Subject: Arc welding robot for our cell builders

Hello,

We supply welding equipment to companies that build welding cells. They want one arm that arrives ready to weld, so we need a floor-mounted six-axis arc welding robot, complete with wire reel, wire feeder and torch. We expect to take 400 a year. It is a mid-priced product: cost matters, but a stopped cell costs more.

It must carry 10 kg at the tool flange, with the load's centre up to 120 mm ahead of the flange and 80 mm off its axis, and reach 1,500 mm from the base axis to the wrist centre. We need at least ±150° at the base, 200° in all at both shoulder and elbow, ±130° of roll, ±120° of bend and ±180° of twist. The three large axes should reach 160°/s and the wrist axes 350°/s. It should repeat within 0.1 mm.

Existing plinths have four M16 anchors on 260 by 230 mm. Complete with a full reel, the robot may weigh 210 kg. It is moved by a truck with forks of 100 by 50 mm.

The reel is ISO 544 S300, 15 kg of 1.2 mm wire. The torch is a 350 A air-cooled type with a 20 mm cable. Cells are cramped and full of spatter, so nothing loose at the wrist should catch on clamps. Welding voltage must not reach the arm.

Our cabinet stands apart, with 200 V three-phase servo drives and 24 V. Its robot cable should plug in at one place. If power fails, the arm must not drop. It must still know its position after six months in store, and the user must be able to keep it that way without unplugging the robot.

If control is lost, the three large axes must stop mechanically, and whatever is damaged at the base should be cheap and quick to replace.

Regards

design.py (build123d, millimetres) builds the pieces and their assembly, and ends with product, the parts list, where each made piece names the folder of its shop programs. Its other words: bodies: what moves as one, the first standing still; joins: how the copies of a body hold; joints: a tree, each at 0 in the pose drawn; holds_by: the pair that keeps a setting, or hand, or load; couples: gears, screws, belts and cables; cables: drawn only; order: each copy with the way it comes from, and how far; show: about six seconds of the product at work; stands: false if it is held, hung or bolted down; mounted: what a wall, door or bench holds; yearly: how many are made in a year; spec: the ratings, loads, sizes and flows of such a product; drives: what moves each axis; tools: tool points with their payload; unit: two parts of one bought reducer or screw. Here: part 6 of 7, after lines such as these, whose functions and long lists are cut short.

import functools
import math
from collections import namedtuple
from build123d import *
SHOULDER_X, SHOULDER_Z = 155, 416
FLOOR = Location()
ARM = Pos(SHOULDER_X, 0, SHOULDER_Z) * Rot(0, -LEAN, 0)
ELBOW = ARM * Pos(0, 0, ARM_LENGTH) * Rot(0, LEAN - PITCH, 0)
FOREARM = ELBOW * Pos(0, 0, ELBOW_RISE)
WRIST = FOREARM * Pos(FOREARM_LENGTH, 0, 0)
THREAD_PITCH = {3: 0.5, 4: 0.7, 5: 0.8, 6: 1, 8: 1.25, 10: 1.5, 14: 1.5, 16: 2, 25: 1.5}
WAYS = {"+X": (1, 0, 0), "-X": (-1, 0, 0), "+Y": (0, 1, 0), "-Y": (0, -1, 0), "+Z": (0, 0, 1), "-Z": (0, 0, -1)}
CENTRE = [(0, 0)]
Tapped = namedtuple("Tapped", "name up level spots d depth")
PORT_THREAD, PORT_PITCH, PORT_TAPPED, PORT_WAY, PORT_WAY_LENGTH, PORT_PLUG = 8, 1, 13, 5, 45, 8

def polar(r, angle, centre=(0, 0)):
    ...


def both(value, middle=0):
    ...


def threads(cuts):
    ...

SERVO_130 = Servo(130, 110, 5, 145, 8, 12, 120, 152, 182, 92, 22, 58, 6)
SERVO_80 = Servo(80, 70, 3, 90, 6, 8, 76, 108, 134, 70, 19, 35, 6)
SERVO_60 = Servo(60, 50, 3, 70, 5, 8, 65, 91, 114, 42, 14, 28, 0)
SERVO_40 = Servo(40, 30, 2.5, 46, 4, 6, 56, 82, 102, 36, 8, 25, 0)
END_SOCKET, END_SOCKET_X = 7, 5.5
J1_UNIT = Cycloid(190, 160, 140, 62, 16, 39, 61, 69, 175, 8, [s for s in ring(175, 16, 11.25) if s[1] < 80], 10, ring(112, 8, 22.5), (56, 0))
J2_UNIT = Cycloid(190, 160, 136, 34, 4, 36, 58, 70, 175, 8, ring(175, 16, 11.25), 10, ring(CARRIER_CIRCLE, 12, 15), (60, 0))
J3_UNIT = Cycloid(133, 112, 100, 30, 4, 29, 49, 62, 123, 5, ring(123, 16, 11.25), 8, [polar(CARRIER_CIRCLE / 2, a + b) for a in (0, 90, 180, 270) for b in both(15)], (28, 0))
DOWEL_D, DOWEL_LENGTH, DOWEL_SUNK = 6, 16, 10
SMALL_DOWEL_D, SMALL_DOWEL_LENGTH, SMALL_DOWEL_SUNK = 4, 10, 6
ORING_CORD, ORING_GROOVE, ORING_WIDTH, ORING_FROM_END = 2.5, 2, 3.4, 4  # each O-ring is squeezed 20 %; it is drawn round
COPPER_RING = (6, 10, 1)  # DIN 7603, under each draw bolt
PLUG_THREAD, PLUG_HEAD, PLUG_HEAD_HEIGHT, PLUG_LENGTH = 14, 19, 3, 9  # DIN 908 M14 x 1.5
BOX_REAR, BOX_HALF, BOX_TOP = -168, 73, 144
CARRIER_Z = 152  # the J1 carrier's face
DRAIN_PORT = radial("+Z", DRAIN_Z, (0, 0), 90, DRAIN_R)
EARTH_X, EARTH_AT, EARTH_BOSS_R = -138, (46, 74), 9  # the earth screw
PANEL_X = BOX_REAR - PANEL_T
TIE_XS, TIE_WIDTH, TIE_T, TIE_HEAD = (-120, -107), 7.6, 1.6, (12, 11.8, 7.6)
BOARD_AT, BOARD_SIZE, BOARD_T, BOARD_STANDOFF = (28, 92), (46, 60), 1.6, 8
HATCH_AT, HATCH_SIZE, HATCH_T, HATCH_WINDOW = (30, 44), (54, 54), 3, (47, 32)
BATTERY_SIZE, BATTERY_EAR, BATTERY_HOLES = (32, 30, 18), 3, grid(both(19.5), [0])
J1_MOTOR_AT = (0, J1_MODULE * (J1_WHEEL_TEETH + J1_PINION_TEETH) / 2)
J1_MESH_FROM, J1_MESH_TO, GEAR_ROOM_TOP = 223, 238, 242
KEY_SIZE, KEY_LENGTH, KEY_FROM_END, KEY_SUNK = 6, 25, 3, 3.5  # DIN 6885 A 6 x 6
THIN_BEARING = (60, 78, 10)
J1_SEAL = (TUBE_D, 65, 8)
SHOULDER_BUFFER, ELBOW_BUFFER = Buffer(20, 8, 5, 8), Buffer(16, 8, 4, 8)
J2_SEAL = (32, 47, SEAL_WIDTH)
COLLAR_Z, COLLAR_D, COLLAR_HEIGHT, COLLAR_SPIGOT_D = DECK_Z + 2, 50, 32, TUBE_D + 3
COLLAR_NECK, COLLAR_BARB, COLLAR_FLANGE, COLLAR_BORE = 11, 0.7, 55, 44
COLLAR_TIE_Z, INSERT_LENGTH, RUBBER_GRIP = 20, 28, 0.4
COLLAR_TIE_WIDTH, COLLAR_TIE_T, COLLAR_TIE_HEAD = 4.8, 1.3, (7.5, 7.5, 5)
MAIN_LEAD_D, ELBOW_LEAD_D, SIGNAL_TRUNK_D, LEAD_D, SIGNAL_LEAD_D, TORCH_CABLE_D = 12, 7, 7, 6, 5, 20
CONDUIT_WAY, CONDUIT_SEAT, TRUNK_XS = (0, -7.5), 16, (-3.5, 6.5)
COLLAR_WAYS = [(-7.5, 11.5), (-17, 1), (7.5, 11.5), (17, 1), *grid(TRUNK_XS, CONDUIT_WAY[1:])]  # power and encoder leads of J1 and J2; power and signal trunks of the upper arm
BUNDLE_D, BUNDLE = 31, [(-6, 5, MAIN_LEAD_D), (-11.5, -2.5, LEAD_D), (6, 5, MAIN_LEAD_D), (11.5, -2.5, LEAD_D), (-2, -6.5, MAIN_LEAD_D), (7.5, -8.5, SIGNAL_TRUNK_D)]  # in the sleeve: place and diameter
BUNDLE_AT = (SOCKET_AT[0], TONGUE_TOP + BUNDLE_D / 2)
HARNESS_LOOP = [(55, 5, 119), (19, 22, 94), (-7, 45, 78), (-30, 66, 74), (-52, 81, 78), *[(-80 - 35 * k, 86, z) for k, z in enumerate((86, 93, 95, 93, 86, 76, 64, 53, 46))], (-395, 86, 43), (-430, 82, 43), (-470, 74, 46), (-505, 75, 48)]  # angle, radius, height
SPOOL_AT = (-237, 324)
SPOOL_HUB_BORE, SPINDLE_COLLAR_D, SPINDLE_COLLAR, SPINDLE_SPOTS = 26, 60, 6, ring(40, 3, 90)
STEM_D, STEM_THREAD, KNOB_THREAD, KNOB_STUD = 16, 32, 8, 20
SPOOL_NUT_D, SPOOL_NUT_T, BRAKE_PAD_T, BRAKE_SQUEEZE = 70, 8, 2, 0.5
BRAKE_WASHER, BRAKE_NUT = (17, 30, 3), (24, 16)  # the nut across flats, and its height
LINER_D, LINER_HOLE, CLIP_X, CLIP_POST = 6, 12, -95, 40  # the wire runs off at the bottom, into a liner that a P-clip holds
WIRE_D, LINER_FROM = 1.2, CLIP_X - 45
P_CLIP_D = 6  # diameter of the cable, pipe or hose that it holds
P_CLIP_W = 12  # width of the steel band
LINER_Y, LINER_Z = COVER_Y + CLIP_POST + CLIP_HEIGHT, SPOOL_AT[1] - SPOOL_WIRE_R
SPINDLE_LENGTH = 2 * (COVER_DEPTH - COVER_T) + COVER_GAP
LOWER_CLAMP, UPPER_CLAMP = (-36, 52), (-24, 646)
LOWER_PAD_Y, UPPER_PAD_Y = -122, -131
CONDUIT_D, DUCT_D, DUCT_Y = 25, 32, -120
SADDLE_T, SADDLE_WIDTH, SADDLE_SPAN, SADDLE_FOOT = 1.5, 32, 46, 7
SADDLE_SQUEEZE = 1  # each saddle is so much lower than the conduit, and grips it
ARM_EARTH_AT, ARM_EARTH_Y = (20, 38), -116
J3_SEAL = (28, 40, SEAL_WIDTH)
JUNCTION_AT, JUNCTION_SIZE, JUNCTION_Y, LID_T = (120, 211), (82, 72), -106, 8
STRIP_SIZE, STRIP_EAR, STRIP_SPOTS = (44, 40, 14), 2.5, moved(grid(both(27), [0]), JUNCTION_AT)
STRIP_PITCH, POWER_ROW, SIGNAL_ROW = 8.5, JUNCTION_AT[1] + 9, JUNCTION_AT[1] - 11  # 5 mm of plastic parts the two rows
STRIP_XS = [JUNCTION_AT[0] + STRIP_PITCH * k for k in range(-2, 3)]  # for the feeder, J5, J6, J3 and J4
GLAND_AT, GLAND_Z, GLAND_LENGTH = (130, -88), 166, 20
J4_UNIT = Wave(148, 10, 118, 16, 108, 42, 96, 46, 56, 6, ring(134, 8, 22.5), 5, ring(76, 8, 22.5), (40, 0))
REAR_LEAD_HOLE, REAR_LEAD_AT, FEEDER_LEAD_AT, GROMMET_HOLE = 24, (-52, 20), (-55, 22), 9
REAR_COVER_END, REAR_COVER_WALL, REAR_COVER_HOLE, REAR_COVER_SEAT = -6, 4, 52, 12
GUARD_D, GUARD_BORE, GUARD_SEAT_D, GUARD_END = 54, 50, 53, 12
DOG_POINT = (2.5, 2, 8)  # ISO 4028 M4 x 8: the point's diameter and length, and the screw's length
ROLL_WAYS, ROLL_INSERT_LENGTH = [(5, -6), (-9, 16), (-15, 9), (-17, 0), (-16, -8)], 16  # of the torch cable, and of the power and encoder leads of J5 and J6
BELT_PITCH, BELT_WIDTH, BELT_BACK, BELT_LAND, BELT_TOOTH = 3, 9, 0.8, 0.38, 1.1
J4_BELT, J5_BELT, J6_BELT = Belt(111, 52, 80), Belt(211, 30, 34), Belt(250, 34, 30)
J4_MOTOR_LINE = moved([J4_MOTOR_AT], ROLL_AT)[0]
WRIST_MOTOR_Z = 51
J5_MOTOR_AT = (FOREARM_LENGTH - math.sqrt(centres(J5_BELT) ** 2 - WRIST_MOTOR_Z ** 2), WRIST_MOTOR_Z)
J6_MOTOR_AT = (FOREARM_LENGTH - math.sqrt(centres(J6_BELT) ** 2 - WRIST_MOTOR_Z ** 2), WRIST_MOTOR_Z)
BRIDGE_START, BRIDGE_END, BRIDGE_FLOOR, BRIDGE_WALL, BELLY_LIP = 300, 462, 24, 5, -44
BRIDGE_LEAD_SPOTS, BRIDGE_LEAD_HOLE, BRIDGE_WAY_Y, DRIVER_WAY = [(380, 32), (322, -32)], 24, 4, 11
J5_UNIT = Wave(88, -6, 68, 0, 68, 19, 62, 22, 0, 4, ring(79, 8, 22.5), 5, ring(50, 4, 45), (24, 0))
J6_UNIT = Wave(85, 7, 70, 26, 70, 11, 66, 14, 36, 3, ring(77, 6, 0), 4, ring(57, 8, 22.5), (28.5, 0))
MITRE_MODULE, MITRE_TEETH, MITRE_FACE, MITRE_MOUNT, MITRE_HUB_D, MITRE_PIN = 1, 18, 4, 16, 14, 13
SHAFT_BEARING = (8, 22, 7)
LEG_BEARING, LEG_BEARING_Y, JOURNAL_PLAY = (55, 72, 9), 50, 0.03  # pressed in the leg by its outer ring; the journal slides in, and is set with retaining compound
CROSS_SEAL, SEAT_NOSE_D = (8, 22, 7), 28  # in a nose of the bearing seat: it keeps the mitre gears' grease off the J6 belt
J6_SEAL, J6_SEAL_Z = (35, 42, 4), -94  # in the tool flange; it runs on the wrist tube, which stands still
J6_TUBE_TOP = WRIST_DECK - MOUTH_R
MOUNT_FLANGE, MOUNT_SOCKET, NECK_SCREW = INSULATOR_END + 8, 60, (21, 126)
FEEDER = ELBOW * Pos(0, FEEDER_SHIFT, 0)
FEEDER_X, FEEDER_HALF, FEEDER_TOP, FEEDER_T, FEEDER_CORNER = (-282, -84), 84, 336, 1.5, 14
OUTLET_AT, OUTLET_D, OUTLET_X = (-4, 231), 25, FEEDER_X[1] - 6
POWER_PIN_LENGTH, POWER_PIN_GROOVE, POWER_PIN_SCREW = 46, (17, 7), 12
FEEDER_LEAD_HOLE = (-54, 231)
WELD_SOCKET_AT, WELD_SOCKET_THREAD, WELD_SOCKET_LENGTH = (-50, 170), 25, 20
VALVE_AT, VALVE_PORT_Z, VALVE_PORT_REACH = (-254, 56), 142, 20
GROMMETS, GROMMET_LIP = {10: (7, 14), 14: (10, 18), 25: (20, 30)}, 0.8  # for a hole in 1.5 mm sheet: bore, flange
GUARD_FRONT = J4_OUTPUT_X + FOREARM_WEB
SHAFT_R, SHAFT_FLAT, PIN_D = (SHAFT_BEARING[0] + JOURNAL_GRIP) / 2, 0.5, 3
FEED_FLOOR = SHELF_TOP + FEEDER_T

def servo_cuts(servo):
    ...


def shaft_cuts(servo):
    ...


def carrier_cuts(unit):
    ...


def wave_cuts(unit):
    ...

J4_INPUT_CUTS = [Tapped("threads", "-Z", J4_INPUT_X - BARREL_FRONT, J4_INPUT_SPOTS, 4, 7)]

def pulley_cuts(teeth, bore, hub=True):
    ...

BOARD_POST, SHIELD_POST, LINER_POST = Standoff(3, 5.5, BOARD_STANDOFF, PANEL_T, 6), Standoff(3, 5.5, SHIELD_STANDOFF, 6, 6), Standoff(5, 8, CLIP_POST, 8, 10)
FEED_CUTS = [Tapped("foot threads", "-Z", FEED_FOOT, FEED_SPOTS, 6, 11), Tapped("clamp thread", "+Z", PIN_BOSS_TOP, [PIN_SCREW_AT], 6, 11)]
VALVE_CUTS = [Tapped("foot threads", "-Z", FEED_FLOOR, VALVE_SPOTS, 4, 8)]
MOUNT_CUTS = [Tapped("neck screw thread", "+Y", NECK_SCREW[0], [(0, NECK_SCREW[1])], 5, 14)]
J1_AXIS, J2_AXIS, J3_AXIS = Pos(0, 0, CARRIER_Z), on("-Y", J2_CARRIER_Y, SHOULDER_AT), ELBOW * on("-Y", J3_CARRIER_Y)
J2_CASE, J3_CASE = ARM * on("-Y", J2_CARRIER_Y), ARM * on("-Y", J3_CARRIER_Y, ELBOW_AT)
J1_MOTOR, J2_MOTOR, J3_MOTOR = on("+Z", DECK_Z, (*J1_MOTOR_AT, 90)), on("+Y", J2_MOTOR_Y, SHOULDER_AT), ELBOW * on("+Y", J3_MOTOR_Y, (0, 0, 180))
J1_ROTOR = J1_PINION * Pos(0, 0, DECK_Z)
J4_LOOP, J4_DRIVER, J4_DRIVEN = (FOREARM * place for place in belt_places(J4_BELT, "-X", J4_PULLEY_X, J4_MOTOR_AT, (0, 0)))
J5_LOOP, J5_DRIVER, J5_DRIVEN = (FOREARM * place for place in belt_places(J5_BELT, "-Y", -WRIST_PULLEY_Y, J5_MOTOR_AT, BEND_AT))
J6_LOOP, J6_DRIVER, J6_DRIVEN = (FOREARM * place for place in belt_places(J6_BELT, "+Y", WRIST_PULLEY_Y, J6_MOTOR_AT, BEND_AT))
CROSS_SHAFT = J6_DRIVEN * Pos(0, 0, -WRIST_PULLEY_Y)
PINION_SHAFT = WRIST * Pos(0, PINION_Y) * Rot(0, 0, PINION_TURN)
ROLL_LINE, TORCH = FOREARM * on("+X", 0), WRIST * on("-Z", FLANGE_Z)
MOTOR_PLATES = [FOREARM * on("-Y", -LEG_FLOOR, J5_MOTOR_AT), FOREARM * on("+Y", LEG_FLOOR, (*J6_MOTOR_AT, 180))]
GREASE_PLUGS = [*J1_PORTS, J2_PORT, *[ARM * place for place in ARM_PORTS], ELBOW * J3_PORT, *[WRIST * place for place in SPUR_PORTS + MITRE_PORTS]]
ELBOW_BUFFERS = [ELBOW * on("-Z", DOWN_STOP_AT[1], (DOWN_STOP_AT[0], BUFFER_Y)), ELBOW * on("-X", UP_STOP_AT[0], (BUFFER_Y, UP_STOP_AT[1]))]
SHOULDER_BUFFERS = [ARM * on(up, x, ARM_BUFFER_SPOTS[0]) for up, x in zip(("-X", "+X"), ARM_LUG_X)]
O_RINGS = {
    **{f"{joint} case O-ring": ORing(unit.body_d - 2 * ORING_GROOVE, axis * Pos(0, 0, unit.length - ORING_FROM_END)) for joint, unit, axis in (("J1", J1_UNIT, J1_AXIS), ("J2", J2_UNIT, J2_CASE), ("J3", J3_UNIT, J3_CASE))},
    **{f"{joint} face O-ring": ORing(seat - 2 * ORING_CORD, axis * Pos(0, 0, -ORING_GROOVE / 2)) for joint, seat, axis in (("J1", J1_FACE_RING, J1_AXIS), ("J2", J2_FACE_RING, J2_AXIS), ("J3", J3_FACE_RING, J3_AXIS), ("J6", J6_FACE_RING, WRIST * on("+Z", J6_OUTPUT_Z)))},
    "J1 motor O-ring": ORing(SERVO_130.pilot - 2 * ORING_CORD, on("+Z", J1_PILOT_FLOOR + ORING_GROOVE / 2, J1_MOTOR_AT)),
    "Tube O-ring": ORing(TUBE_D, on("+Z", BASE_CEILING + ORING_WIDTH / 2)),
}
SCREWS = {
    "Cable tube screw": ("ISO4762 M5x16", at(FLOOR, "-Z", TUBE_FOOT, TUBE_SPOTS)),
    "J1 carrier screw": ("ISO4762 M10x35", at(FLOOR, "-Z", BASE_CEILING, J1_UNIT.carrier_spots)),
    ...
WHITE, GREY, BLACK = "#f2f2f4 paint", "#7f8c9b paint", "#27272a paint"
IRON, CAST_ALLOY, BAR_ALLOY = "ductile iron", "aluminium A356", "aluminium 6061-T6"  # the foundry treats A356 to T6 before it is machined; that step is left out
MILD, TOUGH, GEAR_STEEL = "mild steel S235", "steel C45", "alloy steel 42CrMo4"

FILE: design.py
MADE = {
    "Base": (IRON, GREY), "Turret": (IRON, WHITE), "Turret ring": (IRON, WHITE),
    **{name: (CAST_ALLOY, WHITE) for name in ("Lower arm", "Elbow housing", "Forearm", "Near belt cover", "Far belt cover", "Wrist body", "Motor cap", "Rear cover")},
    **{name: (BAR_ALLOY, WHITE) for name in ("Junction lid", "Roll ring", "Rear plate")},
    **{name: (BAR_ALLOY, "aluminium") for name in ("Drive tube", "Guard tube", "Bearing seat")},
    **{name: (TOUGH, "steel") for name in ("Cable tube", "Cross shaft", "Wrist tube")},
    **{name: (GEAR_STEEL, "steel") for name in ("Turret pinion", "Pinion shaft", "Twist gear")},
    **{name: (MILD, GREY) for name in ("Battery hatch", "Left fork loop", "Right fork loop", "Connector plate")},
    **{name: (MILD, WHITE) for name in ("Arm plate", "Saddle clamp", "Elbow stop")},
    **{name: (MILD, BLACK) for name in ("Spool bracket", "Feeder shelf", "Shelf gusset")},
    **{name: ("steel DC01", BLACK) for name in ("Feeder back", "Feeder front", "Feeder hood")},
    "Stop pin": (GEAR_STEEL, "blackened steel"), "Zero plate": ("steel DC01", "zinc steel"), "Pulley shield": ("acetal (POM)", "black plastic"), "Insulating plate": ("phenolic laminate", "brown plastic"),
    "Spool spindle": (TOUGH, "zinc steel"), "Spool hub": ("acetal (POM)", "black plastic"), "Brake spring": ("spring steel", "steel"), "Lead guard": ("steel DC01", "zinc steel"), "Insulating flange": ("phenolic laminate", "#151516 plastic"),
    "Motor plate": (MILD, "zinc steel"), "Tool flange": (TOUGH, "nickel"), "Spool collar": ("acetal (POM)", "black plastic"), "Spool cover": ("ABS", "#27272a plastic"), "Battery board": ("FR4", "green plastic"),
}

PLANNED = {"Spool spindle": {"threads": [{"male": True, "d": STEM_D, "pitch": THREAD_PITCH[STEM_D], "from": (0, 0, SPINDLE_LENGTH), "to": (0, 0, SPINDLE_LENGTH - STEM_THREAD)}]}}


def bought(name, finish="steel", material="steel", grams=None, cuts=(), male=()):
    entry = {"bought": name, "finish": finish, "material": material, "grams": grams, "threads": threads(cuts) + [{"male": True, "d": d, "pitch": THREAD_PITCH[d], "from": (0, 0, 0), "to": (0, 0, -length)} for d, length in male]}
    return {key: value for key, value in entry.items() if value}


def servo_pieces(joint, servo, rating, grams):
    name = f"AC servo motor {servo.square} flange{'' if servo.key else ' (tapped)'} {rating}, 3000 rpm rated and {5000 if servo.key else 6000} at most, with oil seal, 24 V brake and absolute encoder{', on two 300 mm leads with plugs' * (servo is SERVO_60)}"
    return {f"{joint} motor": bought(name, BLACK, "aluminium", 0.8 * grams, servo_cuts(servo)), f"{joint} rotor": bought(name, grams=0.2 * grams, cuts=shaft_cuts(servo))}


def cycloid_pieces(joint, unit, name, gear):
    return {f"{joint} reducer case": bought(name, "blackened steel"), f"{joint} reducer carrier": bought(name, cuts=carrier_cuts(unit)), f"{joint} {gear}": bought(name)}


def wave_pieces(joint, unit, name, cuts=()):
    return {f"{joint} reducer housing": bought(name), f"{joint} reducer output": bought(name, cuts=wave_cuts(unit)), f"{joint} reducer input": bought(name, cuts=cuts)}


def bearing_pieces(name, number, size):
    return {f"{name} bearing {part} ring": bought("sealed ball bearing {} {} x {} x {}".format(number, *size)) for part in ("outer", "inner")}


def standoff_piece(post):
    entry = bought(f"male-female hexagon standoff M{post.d} x {post.length} + {post.stud}, {post.flats} across flats", "brass", "brass", male=[(post.d, post.stud)])
    return {**entry, "threads": entry["threads"] + threads([Tapped("thread", "+Z", post.length, CENTRE, post.d, post.tapped)])}


def grommet_piece(hole):
    return {**bought(f"push-in rubber grommet for a {hole} mm hole, {hole} x {GROMMETS[hole][0]}, {FEEDER_T} mm panel", "black rubber", "rubber"), "flexible": True}


def pulley_piece(teeth, bore, hub=True):
    return bought(f"timing pulley HTD 3M {teeth} teeth, bore {bore}{', without hub' * (not hub)}", "aluminium", "aluminium", cuts=pulley_cuts(teeth, bore, hub))


J1_UNIT_RATIO, J2_RATIO, J3_RATIO, J4_UNIT_RATIO, J5_UNIT_RATIO, J6_UNIT_RATIO = 32.54, 164, 149, 50, 80, 30
CONNECTOR, TORCH_NAME = "heavy-duty modular connector size 16 B, 250 V, crimp contacts: 6 of 40 A, 25 of 10 A, 36 of 4 A, and earth", "robot MIG torch 350 A, air-cooled, with shock sensor"
P_CLIP = f"P-clip {P_CLIP_D} mm, band {P_CLIP_W} wide, rubber-lined steel, M5"
PAINTED_SCREWS = ("Near cover screw", "Far cover screw", "Lid screw", "Motor cap screw", "Rear cover screw", "J4 case screw", "Saddle screw", "Elbow stop screw")
BOUGHT = {
    **servo_pieces("J1", SERVO_130, "2 kW 6.4 N m 200 V", 8500), **servo_pieces("J2", SERVO_130, "2 kW 6.4 N m 200 V", 8500), **servo_pieces("J3", SERVO_80, "750 W 2.4 N m 200 V", 3300),
    **servo_pieces("J4", SERVO_60, "400 W 1.27 N m 200 V", 1600), **servo_pieces("J5", SERVO_40, "150 W 0.48 N m 200 V", 650), **servo_pieces("J6", SERVO_40, "150 W 0.48 N m 200 V", 650),
    # The reducers of J1 and of the wrist are robot makers' units, ordered by rating and interface: their outsides follow no one catalogue
    # Each is ordered with the lip seal between its case and its output, which is inside the unit and undrawn
    # A pilot centres each reducer, so it is ordered with a radial slot for each dowel that clocks it
    **cycloid_pieces("J1", J1_UNIT, f"hollow cycloidal reducer, flange {J1_UNIT.flange_d}, 490 N m, {J1_UNIT_RATIO}:1, with centre gear, main bearings and output oil seal", "centre gear"),
    **cycloid_pieces("J2", J2_UNIT, f"cycloidal reducer size 80, 784 N m, {J2_RATIO}:1, with input gear, main bearings and output oil seal", "input gear"),
    **cycloid_pieces("J3", J3_UNIT, f"cycloidal reducer size 25, 245 N m, {J3_RATIO}:1, with input gear, main bearings and output oil seal", "input gear"),
    **wave_pieces("J4", J4_UNIT, f"sealed hollow strain wave reducer, flange {J4_UNIT.flange_d}, bore {J4_UNIT.bore}, 54 N m, {J4_UNIT_RATIO}:1, with crossed roller bearing", J4_INPUT_CUTS),
    **wave_pieces("J5", J5_UNIT, f"sealed strain wave reducer, flange {J5_UNIT.flange_d}, 27 N m, {J5_UNIT_RATIO}:1, with input shaft and crossed roller bearing"),
    **wave_pieces("J6", J6_UNIT, f"hollow strain wave reducer, flange {J6_UNIT.flange_d}, bore {J6_UNIT.bore}, 16 N m, {J6_UNIT_RATIO}:1, with crossed roller bearing and output oil seal"),
    # Each bearing is drawn as its two rings, without balls and seals
    **bearing_pieces("Centre", 61812, THIN_BEARING), **bearing_pieces("Roll", 61812, THIN_BEARING), **bearing_pieces("Fork", 61811, LEG_BEARING),
    **{f"Shaft bearing {part} ring": {"bought": "BEARING 608"} for part in ("outer", "inner")},
    **{f"{joint} seal": bought("radial shaft seal {} x {} x {} NBR".format(*size), "black rubber", "rubber NBR") for joint, size in (("J1", J1_SEAL), ("J2", J2_SEAL), ("J3", J3_SEAL), ("J6", J6_SEAL), ("Cross shaft", CROSS_SEAL))},
    **{name: bought(f"O-ring {o_ring.bore:g} x {ORING_CORD} NBR", "black rubber", "rubber NBR") for name, o_ring in O_RINGS.items()},
    # The J6 unit's flange, the bearing seat, the rear plate, all covers, the cap, the lid and the connector plate are set in liquid gasket
    **{f"{joint} belt": bought(f"timing belt HTD {belt.teeth * BELT_PITCH}-3M-{BELT_WIDTH}", "black rubber", "rubber CR") for joint, belt in (("J4", J4_BELT), ("J5", J5_BELT), ("J6", J6_BELT))},
    "J4 motor pulley": pulley_piece(J4_BELT.motor, SERVO_60.shaft), "Roll pulley": pulley_piece(J4_BELT.driven, THIN_BEARING[0]),
    "Small pulley": pulley_piece(J5_BELT.motor, SERVO_40.shaft), "Large pulley": pulley_piece(J5_BELT.driven, SERVO_40.shaft), "Cross shaft pulley": pulley_piece(J6_BELT.driven, SHAFT_BEARING[0], hub=False),
    "Mitre gear": bought(f"hardened mitre gear module {MITRE_MODULE}, {MITRE_TEETH} teeth, bore {SHAFT_BEARING[0]}"),
    "Key": bought(f"parallel key DIN 6885 A {KEY_SIZE} x {KEY_SIZE} x {KEY_LENGTH}"),
    "Dowel": {"bought": f"ISO2338 {DOWEL_D}x{DOWEL_LENGTH}"}, "Small dowel": {"bought": f"ISO2338 {SMALL_DOWEL_D}x{SMALL_DOWEL_LENGTH}"}, "Cross pin": {"bought": f"ISO2338 {PIN_D}x{MITRE_HUB_D}"},
    "Screw plug": bought("screw plug DIN 908 M14 x 1.5", GREY, male=[(PLUG_THREAD, PLUG_LENGTH)]),
    "Connector housing": bought(CONNECTOR, GREY, "aluminium", 380), "Connector hood": bought(CONNECTOR, GREY, "aluminium", 420),
    "Board standoff": standoff_piece(BOARD_POST), "Shield standoff": standoff_piece(SHIELD_POST), "Clip standoff": standoff_piece(LINER_POST),
    **{name: {**bought("taper screw plug DIN906 M8x1, steel, hexagon socket 4", finish), "threads": [{"male": True, "d": PORT_THREAD, "pitch": PORT_PITCH, "taper": "1:16", "from": (0, 0, 0), "to": (0, 0, -PORT_PLUG)}]}
       for name, finish in (("Grease plug", WHITE), ("Drain plug", GREY))},
    "Copper ring": bought("flat sealing ring DIN 7603 {} x {} x {}, copper".format(*COPPER_RING), "copper", "copper"),
    "Roll pulley set screw": bought(f"set screw with dog point ISO 4028 M4 x {DOG_POINT[2]}", "blackened steel", male=[(4, DOG_POINT[2] - DOG_POINT[1])]),
    "Cable tie": bought(f"black polyamide harness tie, {TIE_WIDTH} wide", "black plastic", "PA6"),
    "Earth lug": bought("bare ring terminal 4 mm2, M5", "tin", "copper"), "Earth washer": {"bought": "DIN137 M5"},
    "Brake pad": bought(f"felt washer {SPOOL_HUB_BORE} x {SPINDLE_COLLAR_D} x {BRAKE_PAD_T}", "grey felt", "felt"), "Brake washer": {"bought": "ISO7089 M16"},
    "Brake nut": bought("self-locking nut DIN 985 M16", "zinc steel", cuts=[Tapped("thread", "+Z", BRAKE_NUT[1], CENTRE, STEM_D, BRAKE_NUT[1])]),
    "Feed drive washer": bought("washer ISO 7089 6"), "Insulating flange washer": bought("hardened washer ISO 7089 5, 300 HV"),
    "J3 carrier washer": bought("hardened washer ISO 7092 8, 300 HV"), "J4 output washer": bought("hardened washer ISO 7089 5, 300 HV"),
    "P-clip band": bought(P_CLIP, "zinc steel", grams=4.4), "P-clip lining": bought(P_CLIP, "black rubber", "rubber", 0.7),
    "Clinch nut": {"bought": "CLINCH M3"}, "Small grommet": grommet_piece(10), "Gas grommet": grommet_piece(14), "Outlet grommet": grommet_piece(OUTLET_D),
    "Harness insert": bought(f"slit rubber cable insert {COLLAR_BORE} x {INSERT_LENGTH}, six ways and a seat for {CONDUIT_D} mm conduit", "black rubber", "rubber NBR"), "Collar tie": bought(f"natural polyamide cable tie, {COLLAR_TIE_WIDTH} wide", "white plastic", "PA6"),
    "Roll insert": bought(f"slit rubber cable insert {GUARD_BORE} x {ROLL_INSERT_LENGTH}, five ways", "black rubber", "rubber NBR"), "Blind plug": bought(f"rubber blanking plug for an {DRIVER_WAY} mm hole", "white plastic", "rubber"),
    "Cable boot": bought(f"rubber cone grommet for a {REAR_COVER_HOLE} mm hole and a {TORCH_CABLE_D} mm cable", "black rubber", "rubber CR"), "Bridge grommet": bought(f"slit rubber grommet for a {BRIDGE_LEAD_HOLE} mm hole, {BRIDGE_WALL} mm wall, two ways of {LEAD_D} and {SIGNAL_LEAD_D}", "black rubber", "rubber"),
    "Welding socket": bought("insulated panel socket for a 35-50 mm2 welding plug, 400 A, M25 x 1.5", "black plastic", "bakelite", 90, male=[(WELD_SOCKET_THREAD, WELD_SOCKET_LENGTH)]),
    "Welding socket nut": bought("plastic lock nut M25 x 1.5", "black plastic", "PA6-GF30", cuts=[Tapped("thread", "+Z", 6, CENTRE, WELD_SOCKET_THREAD, 6)]),
    "Battery pack": bought("encoder battery 3.6 V 2.4 Ah, lithium thionyl chloride, in a holder with PTC fuse, a socket, and a clip for the spare lead", "black plastic", "ABS", 30),
    "Harness collar": bought(f"snap-in cable clamp for a {COLLAR_SPIGOT_D} mm hole, with square flange and slit neck, bore {COLLAR_BORE}", "white plastic", "PA6"),
    "Conduit gland": bought("straight fitting for 25 mm corrugated conduit, M25 x 1.5", "white plastic", "PA6", male=[(25, 9)]),
    "Plug strip": bought("plug strip with clip-in keyed sockets, sealed: four 17 x 7.5 of 6 poles for 250 V 5 A, 15 A for 3 s, one of 8 poles for 24 V, and four screened 13 x 7.5 of 6 poles for encoders", "grey plastic", "PA6"), "Grommet": bought("rubber grommet 6 x 9", "black rubber", "rubber"),
    **{name: bought(f"polyurethane buffer {b.d} x {b.height} with M{b.thread} stud", "white plastic", "TPU", male=[(b.thread, b.stud)]) for name, b in (("Buffer", ELBOW_BUFFER), ("Shoulder buffer", SHOULDER_BUFFER))},
    "Wire spool": bought("ISO 544 S300 plastic reel of 1.2 mm steel welding wire, 15 kg", "copper", grams=15700),
    "Star knob": bought(f"star knob 50 with M{KNOB_THREAD} x {KNOB_STUD} stud", "black plastic", "PA6", 70, male=[(KNOB_THREAD, KNOB_STUD)]),
    "Feed drive": bought("four-roll wire drive with 24 V 80 W geared motor, tacho and a clamped socket for the torch cable", "aluminium", "aluminium", 3500, FEED_CUTS),
    "Power pin": bought(f"brass power pin {TORCH_CABLE_D} x {POWER_PIN_LENGTH} for a MIG torch cable, 400 A", "brass", "brass"),
    "Gas valve": bought("gas solenoid valve 24 V 5 W", "brass", "brass", 160, VALVE_CUTS),
    "Torch mount": bought(TORCH_NAME, "#151516 plastic", "aluminium", 1400, MOUNT_CUTS), "Torch neck": bought(TORCH_NAME, "#151516 plastic", "copper"), "Gas nozzle": bought(TORCH_NAME, "#151516 plastic", "copper"),
    **{name: {"bought": standard, "finish": WHITE if name in PAINTED_SCREWS else "blackened steel"} for name, (standard, _) in SCREWS.items()},
}

COUNTS = {"Board standoff": 4, "Shield standoff": 3, "Cable tie": 2, "Buffer": 2, "Shoulder buffer": 2, "Brake washer": 2, "Blind plug": 4, "Bridge grommet": 2, "J3 carrier washer": 8, "J4 output washer": 8, "Feed drive washer": 4, "Insulating flange washer": 6, "Clinch nut": 4, "Small grommet": 2, "Arm plate": 2, "Saddle clamp": 2, "Spool cover": 2,
          **{name: len(places) for name, (_, places) in SCREWS.items()}}


def copies(names):
    """The copies that a list of names stands for: one where it is numbered, else all."""
    return [copy for name in names.split(", ") for copy in ([name] if name.rpartition("-")[2].isdigit() or name[0] == "@" else [f"{name}-{k + 1}" for k in range(COUNTS.get(name, 1))])]


def way(frame, up="+Z"):
    return [round(v, 5) for v in (frame * Pos(WAYS[up])).position - frame.position]


def spot(frame, *at_):
    return [round(v, 3) for v in (frame * Pos(*at_)).position]


def put(names, frame=None, up="+Z", travel=0):
    return {"put": copies(names), "from": way(frame, up), "travel": travel} if frame else {"put": copies(names)}


def led(names, frame, *moves):
    return {"put": copies(names), "path": [[round(v, 3) for v in (frame * Pos(*move)).position - frame.position] for move in moves]}


def drive_in(name, travel=70):
    return put(name, SCREWS[name][1][0], "+Z", travel)


def plug_in(number):
    return put(f"Grease plug-{number}", GREASE_PLUGS[number - 1], "+Z", 60)


def clinch_steps(*numbers):
    return [led(f"Clinch nut-{k}", ELBOW, (0, 6 if k < 3 else -6, 0), (0, 0, 120)) for k in numbers]


def group(name, steps, frame, up, travel):
    return [{"group": name, "steps": steps}, put("@" + name, frame, up, travel)]


def cycloid_steps(joint, axis, gear=""):
    return [put(f"{joint} reducer case, {joint} reducer carrier" + gear), put(f"{joint} case O-ring", axis, "+Z", 50)]


def keyed_motor_steps(joint, place, number):
    return [put(f"{joint} motor, {joint} rotor"), put(f"Key-{number}", place, "+X", 80)]


def belt_motor_steps(joint, number, pulley):
    plate = MOTOR_PLATES[number - 1]
    return [put(f"{joint} motor, {joint} rotor"), put(f"Motor plate-{number}", plate, "+Z", 30), drive_in(f"{joint} motor screw"), put(pulley, plate, "+Z", 30), drive_in(f"{joint} pulley set screw", 30)]


def hinge(name, on_, moves, frame, up="+Z", span=None):
    return {"name": name, "type": "hinge", "on": on_, "moves": moves, "at": spot(frame, 0, 0, 0), "axis": way(frame, up), **({"range": span} if span else {})}


def through(body, frame, *points):
    """Points of a cable on one body: (x, y, z), or with the way it runs there."""
    return [[body, spot(frame, *p[:3]), *([way(frame, p[3])] if len(p) > 3 else [])] for p in points]


ORDER = [
    put("Base"), put("Tube O-ring", FLOOR, "-Z", 140), put("Cable tube", FLOOR, "-Z", 280), drive_in("Cable tube screw", 160), put("Dowel-1", FLOOR, "+Z", 140), put("J1 face O-ring", FLOOR, "+Z", 140),
    put("Earth lug-1", FLOOR, "-X", 50), put("Earth washer-1", FLOOR, "-X", 50), drive_in("Earth screw"), drive_in("Bonding screw", 80),
    put("Stop pin", FLOOR, "+Z", 100), put("Screw plug", FLOOR, "-Y", 50), put("Drain plug", DRAIN_PORT, "+Z", 60), put("Zero plate", FLOOR, "+X", 60), drive_in("Zero plate screw"),
    *group("turret", [
        put("Turret"), put("J1 seal", FLOOR, "-Z", 60), put("Centre bearing outer ring, Centre bearing inner ring", FLOOR, "-Z", 50), put("Dowel-7", FLOOR, "-Z", 30),
        *group("J1 reducer", cycloid_steps("J1", J1_AXIS, ", J1 centre gear"), FLOOR, "-Z", 50),
        *group("turret ring", [put("Turret ring"), put("Dowel-8", FLOOR, "+Z", 40)], FLOOR, "-Z", 70), drive_in("J1 case screw", 80),
        put("J2 seal", FLOOR, "+Y", 40), put("Dowel-2", FLOOR, "-Y", 60), put("J2 face O-ring", FLOOR, "-Y", 70), plug_in(1), plug_in(2), plug_in(3)], FLOOR, "+Z", 140),
    drive_in("J1 carrier screw", 180), led("Harness collar", FLOOR, (0, 0, 24), (0, -150, 0)), put("J1 motor O-ring", FLOOR, "+Z", 250),
    *group("J1 drive", [*keyed_motor_steps("J1", J1_ROTOR, 1), put("Turret pinion", FLOOR, "-Z", 50), drive_in("Pinion set screw")], FLOOR, "+Z", 330), drive_in("J1 motor screw", 260),
    *group("lower arm", [
        put("Lower arm"), *group("J2 reducer", cycloid_steps("J2", J2_CASE), ARM, "+Y", 50), drive_in("J2 case screw"),
        *group("J3 reducer", cycloid_steps("J3", J3_CASE), ARM, "+Y", 50), drive_in("J3 case screw"), plug_in(4), plug_in(5),
        put("Dowel-4", ARM, "+Y", 40), put("Elbow stop", ARM, "+Y", 40), drive_in("Elbow stop screw"), *[put(f"Shoulder buffer-{k + 1}", place, "+Z", 120) for k, place in enumerate(SHOULDER_BUFFERS)]], FLOOR, "-Y", 120),
    drive_in("J2 carrier screw"),
    *group("J2 drive", [*keyed_motor_steps("J2", J2_MOTOR, 2), put("J2 input gear", FLOOR, "-Y", 60), put("Copper ring-1", FLOOR, "-Y", 40), drive_in("J2 draw bolt")], FLOOR, "+Y", 120), drive_in("J2 motor screw", 200),
    *group("elbow", [
        put("Elbow housing"), put("J3 seal", ELBOW, "+Y", 70), put("Dowel-3", ELBOW, "-Y", 50), put("J3 face O-ring", ELBOW, "-Y", 70), plug_in(6), led("Conduit gland", ELBOW, (0, 0, -14), (0, -50, 0)),
        *[put(f"Buffer-{k + 1}", place, "+Z", 90) for k, place in enumerate(ELBOW_BUFFERS)], put("Dowel-5, Dowel-6", FOREARM, "-X", 130),
        *group("J4 reducer", [put("J4 reducer housing, J4 reducer output, J4 reducer input"), put("Drive tube", FOREARM, "-X", 20), drive_in("Drive tube screw", 180)], FOREARM, "+X", 200),
        put("Roll ring", FOREARM, "+X", 60), drive_in("J4 case screw", 80),
        *group("J4 drive", [put("Rear plate"), put("Roll bearing outer ring, Roll bearing inner ring", FOREARM, "-X", 20),
                            put("Lead guard", FOREARM, "+X", 20), drive_in("Lead guard screw", 130), put("J4 motor, J4 rotor", FOREARM, "+X", 40), drive_in("J4 motor screw"),
                            put("J4 motor pulley", FOREARM, "-X", 30), drive_in("J4 pulley set screw")], FOREARM, "-X", 130), drive_in("Rear plate screw"),
        put("Roll pulley", FOREARM, "-X", 30), led("Roll pulley set screw", J4_DRIVEN, (12, 0, 0), (0, 0, 30)), {"put": copies("J4 belt"), "in_place": "wound"},  # each endless belt goes on slack; then its motor is drawn back in slots and its screws are tightened
        put("Shield standoff", FOREARM, "-X", 30), put("Pulley shield", FOREARM, "-X", 10), drive_in("Shield screw"), put("Rear cover", FOREARM, "-X", 30), drive_in("Rear cover screw")], ELBOW, "+Y", 50),
    put("J3 carrier washer", ELBOW, "+Y", 90), drive_in("J3 carrier screw", 90),
    *group("J3 drive", [*keyed_motor_steps("J3", J3_MOTOR, 3), put("J3 input gear", ELBOW, "-Y", 40), put("Copper ring-2", ELBOW, "-Y", 50), drive_in("J3 draw bolt")], ELBOW, "+Y", 140), drive_in("J3 motor screw", 160),
    put("Motor cap", ELBOW, "+Y", 110), drive_in("Motor cap screw", 130),
    *group("forearm", [put("Forearm"), put("Guard tube", FOREARM, "-X", 30), put("Small dowel-1", FOREARM, "-X", 20)], FOREARM, "+X", 250),
    put("J4 output washer", FOREARM, "+X", 280), drive_in("J4 output screw", 280),  # with a 300 mm bit, between the legs
    put("Blind plug-1, Blind plug-2", FOREARM, "+X", 280), *[led(f"Blind plug-{k}", FOREARM, (-12, 0, 0), (0, 0, -35), (460, 0, 0)) for k in (3, 4)],
    # The wrist's leads are laid before its motors go in, and the slit grommets and the insert close round them
    *[led(f"Bridge grommet-{k}", FOREARM, (0, 0, -20), (430, 0, 0)) for k in (1, 2)], led("Roll insert", FOREARM, (30, 0, 0), (0, 0, -4), (470, 0, 0)),
    put("Fork bearing outer ring, Fork bearing inner ring", FOREARM, "+Y", 30),
    *group("wrist", [
        put("Wrist body"), *[plug_in(k) for k in (7, 8, 9, 10)], put("Wrist tube", WRIST, "-Z", 80), put("Small dowel-2", WRIST, "-Y", 30),
        *group("pinion", [put("Pinion shaft"), put("Shaft bearing outer ring-3, Shaft bearing inner ring-3", WRIST, "+Z", 30), put("Shaft bearing outer ring-4, Shaft bearing inner ring-4", WRIST, "+Z", 30),
                          put("Mitre gear-2", WRIST, "+Z", 20), put("Cross pin-2", PINION_SHAFT, "+X", 25)], WRIST, "-Z", 100), drive_in("Keeper screw"),
        *group("J6 reducer", [put("J6 reducer housing, J6 reducer output, J6 reducer input"), put("Twist gear", WRIST, "+Z", 15)], WRIST, "-Z", 70), drive_in("J6 case screw"),
        *group("flange", [put("Tool flange"), put("J6 seal", WRIST, "+Z", 20), put("J6 face O-ring", WRIST, "+Z", 20), put("Small dowel-3", WRIST, "+Z", 20), put("Small dowel-4", WRIST, "-Z", 20)], WRIST, "-Z", 90), drive_in("Tool flange screw")], WRIST, "+X", 130),
    put("J5 reducer housing, J5 reducer output, J5 reducer input", FOREARM, "-Y", 50), drive_in("J5 case screw"), drive_in("J5 output screw", 17),
    *group("cross shaft", [
        put("Bearing seat"),  # the first bearing is pressed on the shaft by its inner ring, then into the seat by its outer; the second by both at once, with the shaft on the anvil
        *group("mitre gear", [put("Cross shaft"), put("Mitre gear-1", WRIST, "-Y", 20), put("Cross pin-1", CROSS_SHAFT, "+X", 25), put("Shaft bearing outer ring-1, Shaft bearing inner ring-1", WRIST, "+Y", 45)], WRIST, "-Y", 50),
        put("Shaft bearing outer ring-2, Shaft bearing inner ring-2", WRIST, "+Y", 35), put("Cross shaft seal", WRIST, "+Y", 30)], WRIST, "+Y", 50), drive_in("Bearing seat screw"),
    put("Large pulley-1", WRIST, "-Y", 30), led("J5 input set screw", J5_DRIVEN, (16, 0, 0), (0, 0, 40)), put("Cross shaft pulley", WRIST, "+Y", 30), led("Cross shaft set screw", J6_DRIVEN, (16, 0, 0), (0, 0, 40)),
    *group("J5 drive", belt_motor_steps("J5", 1, "Small pulley-1"), FOREARM, "-Y", 130), drive_in("J5 plate screw"), {"put": copies("J5 belt"), "in_place": "wound"},
    *group("J6 drive", belt_motor_steps("J6", 2, "Large pulley-2"), FOREARM, "+Y", 130), drive_in("J6 plate screw"), {"put": copies("J6 belt"), "in_place": "wound"},
    put("Near belt cover", FOREARM, "-Y", 30), drive_in("Near cover screw"), put("Far belt cover", FOREARM, "+Y", 30), drive_in("Far cover screw"),
    # The harness is made and tested on the bench with all its plugs, and drawn in from the base. The leads of J1 and J2 go up the 44 mm tube first, one at a time: a 28 mm plug passes beside a 12 mm lead,
    # and a 22 mm plug beside the three other leads. That leaves 29 mm for the conduit, whose nine small sockets, staggered, pass tube, collar, ducts and gland, and clip into the strip
    led("Harness insert", FLOOR, (0, 0, INSERT_LENGTH + 2), (0, -200, 0)), {"put": copies("Collar tie"), "in_place": "tied"},
    put("Earth lug-2", ARM, "-Y", 70), put("Earth washer-2", ARM, "-Y", 70), drive_in("Arm earth screw"),
    put("Saddle clamp", ARM, "-Y", 70), drive_in("Saddle screw"), put("Arm plate", ARM, "-Y", 20), drive_in("Arm plate screw"),
    *group("junction lid", [put("Junction lid"), put("Plug strip", ELBOW, "+Y", 20), drive_in("Plug strip screw")], ELBOW, "-Y", 30), drive_in("Lid screw"), put("Grommet", FOREARM, "-X", 20), put("Cable boot", FOREARM, "-X", 20),
    *group("connector plate", [put("Connector plate"), put("Board standoff", FLOOR, "+X", 80), put("Battery board", FLOOR, "+X", 80), drive_in("Board screw", 80),
                               put("Connector housing, Connector hood", FLOOR, "-X", 30), drive_in("Connector screw", 120), {"put": copies("Cable tie"), "in_place": "tied"}], FLOOR, "-X", 90), drive_in("Connector plate screw", 130),
    *group("battery hatch", [put("Battery hatch"), put("Battery pack", FLOOR, "+X", 30), drive_in("Battery screw")], FLOOR, "-X", 150), drive_in("Hatch screw", 130),
    put("Left fork loop-1, Right fork loop-1", FLOOR, "-Y", 40), drive_in("Near loop screw", 180), put("Left fork loop-2, Right fork loop-2", FLOOR, "+Y", 40), drive_in("Far loop screw", 180),
    *group("feeder", [put("Shelf gusset"), put("Feeder shelf", ELBOW, "+Z", 40),
                      *group("feeder back", [put("Feeder back"), *clinch_steps(1, 3), put("Small grommet-2, Gas grommet", ELBOW, "-X", 20), put("Welding socket", ELBOW, "-X", 30), put("Welding socket nut", ELBOW, "+X", 110)], ELBOW, "+Z", 20),
                      *group("feeder front", [put("Feeder front"), *clinch_steps(2, 4), put("Small grommet-1, Outlet grommet", ELBOW, "+X", 20)], ELBOW, "+Z", 20),
                      *group("feed drive", [put("Feed drive"), put("Insulating plate", ELBOW, "-Z", 30), put("Feed drive washer", ELBOW, "-Z", 30), drive_in("Feed drive screw")], ELBOW, "+Z", 220), drive_in("Insulating plate screw", 180),
                      put("Gas valve", ELBOW, "+Z", 220), drive_in("Gas valve screw")], ELBOW, "-X", 60), drive_in("Gusset screw", 130),
    led("Power pin", ELBOW, (POWER_PIN_LENGTH + 12, 0, 0), (0, 0, 140)), drive_in("Power pin screw", 120), put("Feeder hood", ELBOW, "+Z", 220), drive_in("Near hood screw"), drive_in("Far hood screw"),
    *group("spool holder", [put("Spool bracket"), put("Spool cover-1", FLOOR, "+Y", 100), put("Spool spindle", FLOOR, "+Y", 100), drive_in("Spindle screw"),
                            put("Clip standoff", FLOOR, "+Y", 140), put("P-clip band, P-clip lining", FLOOR, "+Y", 100), drive_in("Clip screw", 100)], FLOOR, "+Y", 60), drive_in("Spool bracket screw", 140),
    put("Brake pad", FLOOR, "+Y", 130), *group("spool hub", [put("Spool hub"), drive_in("Drive pin screw", 130)], FLOOR, "+Y", 130),
    put("Brake washer-1", FLOOR, "+Y", 60), put("Brake spring", FLOOR, "+Y", 60), put("Brake washer-2", FLOOR, "+Y", 60), put("Brake nut", FLOOR, "+Y", 60),
    put("Wire spool", FLOOR, "+Y", 130), put("Spool collar", FLOOR, "+Y", 20), drive_in("Collar set screw", 160), put("Spool cover-2", FLOOR, "+Y", 70), put("Star knob", FLOOR, "+Y", 30),
    *group("insulating flange", [put("Insulating flange"), put("Small dowel-5", TORCH, "+Z", 20)], TORCH, "+Z", 20), put("Insulating flange washer", TORCH, "+Z", 30), drive_in("Insulating flange screw"),
    *group("torch", [put("Torch mount, Torch neck, Gas nozzle"), drive_in("Neck set screw")], TORCH, "+Z", 20), drive_in("Torch screw", 140),
]
BODIES = {
    "base": "Base",
    "turret": "Turret, Turret ring, J1 reducer case, J1 case O-ring, J1 motor O-ring, Centre bearing outer ring, J1 seal, Dowel-7, Dowel-8, Harness collar, Harness insert, Collar tie, J1 motor, Spool bracket, Spool cover, Spool spindle, "
              "Brake pad, Brake washer, Brake spring, Brake nut, Star knob, Clip standoff, P-clip band, P-clip lining, "
              "J2 motor, J2 seal, J2 reducer carrier, J2 face O-ring, Dowel-2, Grease plug-1, Grease plug-2, Grease plug-3, "
              "J1 case screw, J1 motor screw, J2 carrier screw, J2 motor screw, Spool bracket screw, Spindle screw, Clip screw",
    "lower arm": "Lower arm, J2 reducer case, J2 case O-ring, J3 reducer case, J3 case O-ring, Grease plug-4, Grease plug-5, Arm plate, Saddle clamp, J2 case screw, J3 case screw, Arm plate screw, Saddle screw, "
                 "Elbow stop, Dowel-4, Elbow stop screw, Shoulder buffer, Earth lug-2, Earth washer-2, Arm earth screw",
    "elbow": "Elbow housing, J3 reducer carrier, Dowel-3, J3 motor, J3 seal, Motor cap, Junction lid, Plug strip, Plug strip screw, Grommet, Conduit gland, Buffer, Shelf gusset, Feeder shelf, Feeder back, Feeder front, Feeder hood, Feed drive, Power pin, Power pin screw, Gas valve, J4 reducer housing, Roll ring, "
             "Roll bearing outer ring, Rear plate, Rear cover, J4 motor, J4 belt, J3 carrier screw, J3 motor screw, Motor cap screw, Lid screw, J4 case screw, J4 motor screw, Rear cover screw, Gusset screw, "
             "J3 face O-ring, Grease plug-6, Shield standoff, Pulley shield, Shield screw, Clinch nut, Small grommet, Gas grommet, Outlet grommet, Welding socket, Welding socket nut, Insulating plate, "
             "Dowel-5, Dowel-6, Rear plate screw, Lead guard, Lead guard screw, Cable boot, J3 carrier washer, Insulating plate screw, Feed drive washer, Feed drive screw, Gas valve screw, Near hood screw, Far hood screw",
    "forearm": "Forearm, J4 reducer output, Small dowel-1, Guard tube, Near belt cover, Far belt cover, Motor plate-1, Motor plate-2, J5 motor, J6 motor, J5 belt, J6 belt, J5 reducer housing, Fork bearing outer ring, "
               "Roll insert, Blind plug, Bridge grommet, J4 output washer, J4 output screw, J5 case screw, J5 motor screw, J6 motor screw, J5 plate screw, J6 plate screw, Near cover screw, Far cover screw",
    "wrist": "Wrist body, J5 reducer output, Small dowel-2, Fork bearing inner ring, Bearing seat, Shaft bearing outer ring-1, Shaft bearing outer ring-2, Shaft bearing outer ring-3, Shaft bearing outer ring-4, J6 reducer housing, Wrist tube, "
             "Cross shaft seal, Grease plug-7, Grease plug-8, Grease plug-9, Grease plug-10, J5 output screw, Bearing seat screw, Keeper screw, J6 case screw",
    "flange": "Tool flange, J6 reducer output, Small dowel-3, Small dowel-4, Small dowel-5, J6 seal, J6 face O-ring, Insulating flange, Insulating flange washer, Insulating flange screw, Torch mount, Torch neck, Gas nozzle, Tool flange screw, Torch screw, Neck set screw",
    "spool": "Spool hub, Drive pin screw, Wire spool, Spool collar, Collar set screw",
    "J1 centre gear": "J1 centre gear, Centre bearing inner ring",
    "J1 rotor": "J1 rotor, Key-1, Turret pinion, Pinion set screw",
    "J2 rotor": "J2 rotor, Key-2, J2 input gear, Copper ring-1, J2 draw bolt",
    "J3 rotor": "J3 rotor, Key-3, J3 input gear, Copper ring-2, J3 draw bolt",
    "J4 input": "J4 reducer input, Drive tube, Roll bearing inner ring, Roll pulley, Roll pulley set screw, Drive tube screw",
    "J4 rotor": "J4 rotor, J4 motor pulley, J4 pulley set screw",
    "J5 input": "J5 reducer input, Large pulley-1, J5 input set screw",
    "J5 rotor": "J5 rotor, Small pulley-1, J5 pulley set screw",
    "J6 input": "J6 reducer input, Twist gear",
    "pinion shaft": "Pinion shaft, Shaft bearing inner ring-3, Shaft bearing inner ring-4, Mitre gear-2, Cross pin-2",
    "cross shaft": "Cross shaft, Shaft bearing inner ring-1, Shaft bearing inner ring-2, Mitre gear-1, Cross pin-1, Cross shaft pulley, Cross shaft set screw",
    "J6 rotor": "J6 rotor, Large pulley-2, J6 pulley set screw",
}
PRESSED = [
    "Dowel-1, Base", "Dowel-2, Turret", "Dowel-3, Elbow housing", "Small dowel-1, Forearm", "Small dowel-2, Wrist body", "Small dowel-3, Tool flange", "Small dowel-4, Tool flange",
    "J1 seal, Turret", "J2 seal, Turret", "J3 seal, Elbow housing", "J6 seal, Tool flange", "Cross shaft seal, Bearing seat", "Guard tube, Forearm", "Twist gear, J6 reducer input",
    *[f"Clinch nut-{k + 1}, {wall}" for k, wall in enumerate(["Feeder back", "Feeder front"] * 2)],
    "Centre bearing outer ring, Turret", "Centre bearing inner ring, J1 centre gear", "Roll bearing outer ring, Rear plate", "Fork bearing outer ring, Forearm",
    *[f"Shaft bearing outer ring-{k + 1}, {seat}" for k, seat in enumerate(["Bearing seat"] * 2 + ["Wrist body"] * 2)], *[f"Shaft bearing inner ring-{k + 1}, {shaft}" for k, shaft in enumerate(["Cross shaft"] * 2 + ["Pinion shaft"] * 2)],
    "Dowel-4, Lower arm", "Dowel-5, Elbow housing", "Dowel-6, Elbow housing", "Small dowel-5, Insulating flange", "Dowel-7, Turret", "Dowel-8, Turret ring",
    "Harness insert, Harness collar", "Roll insert, Guard tube", *[f"{plug}, Forearm" for plug in copies("Blind plug")],
    "Cross pin-1, Cross shaft", "Cross pin-2, Pinion shaft",
]
INSERT_X = PANEL_X + 12  # the back of the connector's insert
JUNCTION_WAY = JUNCTION_Y + STRIP_SIZE[2] - 2
FEEDER_FORK = (FEEDER_X[1] - 12, *FEEDER_LEAD_HOLE)


def cable(d, *runs, finish="black rubber"):
    return {"d": d, "finish": finish, "through": [p for run in runs for p in run]}


def up_the_tube(number, top=COLLAR_Z + COLLAR_HEIGHT):
    """The way of one of the bundle: from the connector over the tongue, once round the base's room, and up the J1 tube into the clamp on the turret."""
    middle = [Vector(0, 0, CARRIER_Z), *[Vector(*polar(r, angle), z) for angle, r, z in HARNESS_LOOP], Vector(TIE_XS[1], *BUNDLE_AT)]
    headings = [Vector(WAYS["-Z"]), *[(b - a).normalized() + (c - b).normalized() for a, b, c in zip(middle, middle[1:], middle[2:])], Vector(WAYS["-X"])]
    sides = [Vector(*BUNDLE[number][:2])]
    for before, after in zip(headings, headings[1:]):
        sides.append(sides[-1].rotate(Axis((0, 0, 0), before.cross(after)), before.get_angle(after)))
    (_, u, v), *loop, (x, y, z) = [tuple(here + side) for here, side in zip(middle, sides)][::-1]
    return (through("base", FLOOR, (INSERT_X, u, v + 4, "+X"), *[(tie, u, v, "+X") for tie in TIE_XS], *loop, (x, y, z, "+Z"))
            + through("turret", FLOOR, (x, y, J1_MESH_FROM, "+Z"), *[(*COLLAR_WAYS[number], level, "+Z") for level in (COLLAR_Z + COLLAR_HEIGHT - INSERT_LENGTH, top)]))


def from_the_strip(socket, row):
    return through("elbow", ELBOW, (STRIP_XS[socket], JUNCTION_WAY, row, "+Y"))


def through_the_roll(number, bend, y, z):
    """A wrist motor's lead from the junction box, round the pulley's shield and through the guard tube, where it twists, to the insert in its mouth."""
    u, v = ROLL_WAYS[number]
    loop = [(20 - back, y + (u - y) * share, z + (v - z) * share) for back, share in ((13, 0.12), (18.5, 0.5), (14, 0.88))]
    return (from_the_strip((number + 1) // 2, POWER_ROW if number % 2 else SIGNAL_ROW) + through("elbow", FOREARM, bend, (52, y, z, "-X"), (20, y, z, "-X"), *loop, (20, u, v, "+X"))
            + through("forearm", FOREARM, (GUARD_FRONT - ROLL_INSERT_LENGTH, u, v, "+X"), (GUARD_FRONT, u, v, "+X")))


def into_the_bridge(number, power):
    """A wrist motor's lead through its grommet and the window in the other leg, to its socket."""
    (x, y), end = BRIDGE_LEAD_SPOTS[number], (J5_MOTOR_AT, J6_MOTOR_AT)[number][0] - 4
    side, (lower, upper) = math.copysign(1, y), both(END_SOCKET_X, WRIST_MOTOR_Z)
    run = [(x + 2, 39, 40), (end - 13, 51, 47), (end, 58, lower)] if power else [(x + 1, 30, 41), (x + 5, 42, 53), (end - 11, 53, 57), (end, 57.5, upper)]
    return through("forearm", FOREARM, (x, y + side * BRIDGE_WAY_Y * (1 if power else -1), BRIDGE_FLOOR + 2, "+Z"), *[(u, side * v, w) for u, v, w in run])


def to_the_battery(y, reach):
    """From a socket of the board, in a loop that lets the hatch come out, to the pack."""
    x = BOX_REAR + 17
    return through("base", FLOOR, (x, y, 70, "+X"), (reach - 18, y, 66), (reach, y, 48), (reach - 18, y, 30), (PANEL_X + BATTERY_SIZE[2], y, HATCH_AT[1] - 8, "-X"))


CONDUIT_END = COLLAR_Z + COLLAR_HEIGHT - CONDUIT_SEAT
CABLES = [
    # The conduit's loops swing out to the near side: 560 mm at the shoulder and 410 mm at the elbow, which leaves them slack at both ends of each range
    cable(CONDUIT_D, through("turret", FLOOR, (*CONDUIT_WAY, CONDUIT_END, "+Z"), (*CONDUIT_WAY, CONDUIT_END + CONDUIT_SEAT, "+Z"), (8, -22, 363), (30, -61, 373), (45, -103, 363), (51, -144, 340), (52, -188, 327), (60, -234, 331), (86, -268, 347), (122, -273, 373), (148, -242, 394)),
          through("lower arm", ARM, (-14, -196, -16), (-30, -155, -4), *[(LOWER_CLAMP[0], LOWER_PAD_Y - (CONDUIT_D - SADDLE_SQUEEZE) / 2, z, "+Z") for z in both(SADDLE_WIDTH / 2, LOWER_CLAMP[1])], (-54, DUCT_Y, 130), (-80, DUCT_Y, 260), (-80, DUCT_Y, 400), (-46, DUCT_Y, 545), (-32, -132, 592),
                  *[(UPPER_CLAMP[0], UPPER_PAD_Y - (CONDUIT_D - SADDLE_SQUEEZE) / 2, z, "+Z") for z in both(SADDLE_WIDTH / 2, UPPER_CLAMP[1])], (-17, -150, 694), (5, -166, 713), (28, -191, 714)),
          through("elbow", ELBOW, (46, -215, 63), (75, -229, 53), (108, -226, 46), (134, -205, 45), (147, -175, 54), (144, -145, 69), (134, -118, 87), (130, -96, 113), (*GLAND_AT, GLAND_Z - GLAND_LENGTH, "+Z"), (*GLAND_AT, GLAND_Z - 4, "+Z"))),
    cable(MAIN_LEAD_D, up_the_tube(0), through("turret", FLOOR, (-22, 18, 352), (-70, 19, 366), (-118, 45, 382), (-126, 78, 386), (-101, J1_MOTOR_AT[1], 386, "+X"))),
    cable(LEAD_D, up_the_tube(1), through("turret", FLOOR, (-16, 4, 348), (-19, 15, 372), (-50, 18, 412), (-88, 40, 448), (-96, 78, 456), (-73, J1_MOTOR_AT[1], 456, "+X"))),
    cable(MAIN_LEAD_D, up_the_tube(2), through("turret", FLOOR, (22, 18, 348), (58, 19, 346), (80, 48, 332), (100, 90, 324), (SHOULDER_X - 14, 98, 322, "+X"))),
    cable(LEAD_D, up_the_tube(3), through("turret", FLOOR, (27, 9, 360), (60, 19, 372), (78, 60, 372), (78, 125, 366), (98, 165, 356), (SHOULDER_X - 8, 168, 350, "+X"))),
    *[cable(BUNDLE[number][2], up_the_tube(number, CONDUIT_END)) for number in (4, 5)],  # the trunks run on inside the conduit, and come out of its gland
    *[cable(d, through("elbow", ELBOW, (GLAND_AT[0] + x, GLAND_AT[1], GLAND_Z - 4, "+Z"), (GLAND_AT[0] + x, GLAND_AT[1] - 5, JUNCTION_AT[1] - STRIP_SIZE[1] / 2, "+Z"))) for x, d in zip(TRUNK_XS, (MAIN_LEAD_D, SIGNAL_TRUNK_D))],
    *[cable(2, to_the_battery(y, -102), finish=colour) for y, colour in zip(both(1.25, BOARD_AT[0]), ("red plastic", "black plastic"))],
    cable(3, to_the_battery(BOARD_AT[0] - 10, -108)),  # the spare lead, parked in its clip
    # The earth wire, green and yellow. It and the harness's turn are slack with the connector plate 90 mm off
    cable(4, through("base", FLOOR, (EARTH_X - 2.4, EARTH_AT[0], EARTH_AT[1] - 14, "-Z"), (-132, 47, 35), (-108, 47, 30), (-94, 42, 48), (-100, 26, 68), (-116, -2, 74), (-134, -28, 84), (INSERT_X, -32, 94, "-X")), finish="green plastic"),
    cable(3, through("lower arm", ARM, (ARM_EARTH_AT[0] - 7, ARM_EARTH_Y - 2.4, ARM_EARTH_AT[1] + 12), (4, -121, 66), (-10, -125, 78), (-27, -127, 84)), finish="green plastic"),  # the lower arm's earth, out of the conduit
    cable(3, through("base", FLOOR, (BOX_REAR + 17, BOARD_AT[0] - 10, 108, "+X"), (-141, 8, 108, "-Y"), (-144, -6, 108), (INSERT_X, -18, 108, "-X"))),
    cable(ELBOW_LEAD_D, from_the_strip(3, POWER_ROW), through("elbow", ELBOW, (127, -62, 212), (118, -45, 186), (108, -38, 155), (100, -35, 120), (86, -19, 95), (67, -2, 78), (46, -3, 59), (33, 4, 44), (30, 20, 33), (32, 52, 36), (24, 66, 42), (8, 77, 44))),
    cable(SIGNAL_LEAD_D, from_the_strip(3, SIGNAL_ROW), through("elbow", ELBOW, (123, -66, 192), (108, -47, 172), (96, -37, 145), (88, -32, 120), (78, -10, 97), (66, 5, 80), (48, 4, 59), (37, 9, 37), (37, 28, 28), (37, 82, 32), (28, 97, 38), (14, 102, 41))),
    cable(LEAD_D, from_the_strip(4, POWER_ROW), through("elbow", ELBOW, (137, -62, 212), (132, -44, 186), (123, -38, 162), (116, -36, J4_MOTOR_LINE[1] + 2))),
    cable(SIGNAL_LEAD_D, from_the_strip(4, SIGNAL_ROW), through("elbow", ELBOW, (139, -66, 194), (141, -45, 174), (139, -36, 158), (138, -32, J4_MOTOR_LINE[1] + 2))),
    cable(LEAD_D, through_the_roll(1, (92, -60, 26), -48, 27), through("forearm", FOREARM, (295, 4, 15), (334, 24, 6), (370, 34, 4)), into_the_bridge(0, True)),
    cable(SIGNAL_LEAD_D, through_the_roll(2, (90, -63, 10), -46.5, 20), through("forearm", FOREARM, (295, -5, 10), (335, 13, 7), (372, 26, 3)), into_the_bridge(0, False)),
    cable(LEAD_D, through_the_roll(3, (100, -56, 11), -48, 13), through("forearm", FOREARM, (278, -25, 1), (314, -34, 4)), into_the_bridge(1, True)),
    cable(SIGNAL_LEAD_D, through_the_roll(4, (100, -62, -2), -54.5, 11), through("forearm", FOREARM, (281, -22, -4), (313, -27, 1)), into_the_bridge(1, False)),
    cable(6, from_the_strip(0, POWER_ROW), through("elbow", FOREARM, (86, -68, 17), (50, *FEEDER_LEAD_AT, "-X"), (REAR_COVER_END, *FEEDER_LEAD_AT, "-X")),
          through("elbow", FEEDER, (FEEDER_X[1], *FEEDER_LEAD_HOLE, "-X"), (*FEEDER_FORK, "-X"))),  # it forks there: to the feed motor and its tacho, to the gas valve, and to the shock sensor
    cable(5, through("elbow", FEEDER, (*FEEDER_FORK, "-X"), (-110, -40, 246), (-112, -8, 256), (-112, 28, 244), (-113, 50, 214), (-133, 56, 197, "-X"))),
    cable(4, through("elbow", FEEDER, (*FEEDER_FORK, "-X"), (-140, -50, 222), (-215, -36, 204), (-250, 0, 202), (-254, 40, 200), (*VALVE_AT, FEED_FLOOR + 54, "-Z"))),
    cable(3, through("elbow", FEEDER, (*FEEDER_FORK, "-X"), (-108, -46, 228), (-118, -32, 230), (-120, OUTLET_AT[0] - 13, OUTLET_AT[1], "+Y"))),
    cable(8, through("elbow", FEEDER, (VALVE_AT[0] + VALVE_PORT_REACH, VALVE_AT[1], VALVE_PORT_Z, "+X"), (-140, 56, VALVE_PORT_Z), (-104, 56, 160), (-98, 44, 208), (-98, OUTLET_AT[0] + 13, OUTLET_AT[1], "-Y"))),  # gas hose
    cable(14, through("elbow", FEEDER, (FEEDER_X[0] + WELD_SOCKET_LENGTH, *WELD_SOCKET_AT, "+X"), (-190, -44, 170), (-138, -22, 174), (-108, -7, 194), (-101, OUTLET_AT[0], OUTLET_AT[1] - 13, "+Z"))),  # welding current
    # The torch cable is fast at both ends. Its 525 mm between the roll insert and the wrist tube keep a radius of 62 at J5's limits; elsewhere the slack snakes between the legs, and with the wrist straight it hangs 100 mm under them
    cable(TORCH_CABLE_D, through("elbow", FEEDER, (OUTLET_X, *OUTLET_AT, "+X"), (FEEDER_X[1] + 2, *OUTLET_AT, "+X")), through("elbow", FOREARM, (REAR_COVER_END - 6, 0, 0, "+X")),
          through("forearm", FOREARM, (GUARD_FRONT - ROLL_INSERT_LENGTH, *ROLL_WAYS[0], "+X"), (GUARD_FRONT, *ROLL_WAYS[0], "+X"), (326, -13, -14), (358, -14, -17), (419, 8, -19), (476, 35, 20), (529, 19, 59), (593, -14, 58), (627, -16, 49), (655, -8, 27)),
          through("wrist", WRIST, (-3, -2, -6), (0, 0, J6_TUBE_TOP, "-Z")), through("flange", TORCH, (0, 0, 0, "+Z"), (0, 0, MOUNT_SOCKET, "+Z"))),
    cable(WIRE_D, through("turret", FLOOR, (SPOOL_AT[0], LINER_Y, LINER_Z - WIRE_D / 2, "+X"), (LINER_FROM, LINER_Y, LINER_Z, "+X")), finish="copper"),  # the welding wire, off the reel and into its liner
    cable(LINER_D, through("turret", FLOOR, (LINER_FROM, LINER_Y, LINER_Z, "+X"), (CLIP_X + 6, LINER_Y, LINER_Z, "+X"), (-18, LINER_Y, 217), (11, LINER_Y, 288, "+Z"), (-8, 205, 390), (-66, 180, 490)),
          through("lower arm", ARM, (-250, 150, 340), (-222, 150, 540)),
          through("elbow", FEEDER, (-200, 185, 40), (-226, 208, 150), (-284, 214, 212), (-360, 184, 230), (-392, 106, 231), (-360, 28, 231), (FEEDER_X[0], *OUTLET_AT, "+X"), (FEEDER_X[0] + 6, *OUTLET_AT, "+X"))),  # the wire's liner
]

product = {
    "name": "Six-axis arc welding robot, 10 kg, 1500 mm",
    "yearly": 400,

    "pieces": {**{name: {"folder": name.lower().replace(" ", "_"), "material": material, "finish": finish, **PLANNED.get(name, {})} for name, (material, finish) in MADE.items()}, **BOUGHT},
    "bodies": {name: copies(names) for name, names in BODIES.items()},
    "joins": [[*copies(pair), "press"] for pair in PRESSED] + [["Feeder shelf-1", "Shelf gusset-1", "weld"], ["Harness collar-1", "Turret-1", "snap"], ["Wrist tube-1", "Wrist body-1", "glue"], ["Fork bearing inner ring-1", "Bearing seat-1", "glue"], ["Roll bearing inner ring-1", "Drive tube-1", "glue"], ["Stop pin-1", "Base-1", "glue"]]  # retaining compound
             + [[tie, "Connector plate-1", "tie"] for tie in copies("Cable tie")] + [["Collar tie-1", "Harness collar-1", "tie"]]
             + [[grommet, wall, "snap"] for wall, grommets in (("Feeder back-1", "Small grommet-2, Gas grommet"), ("Feeder front-1", "Small grommet-1, Outlet grommet"), ("Forearm-1", "Bridge grommet")) for grommet in copies(grommets)],
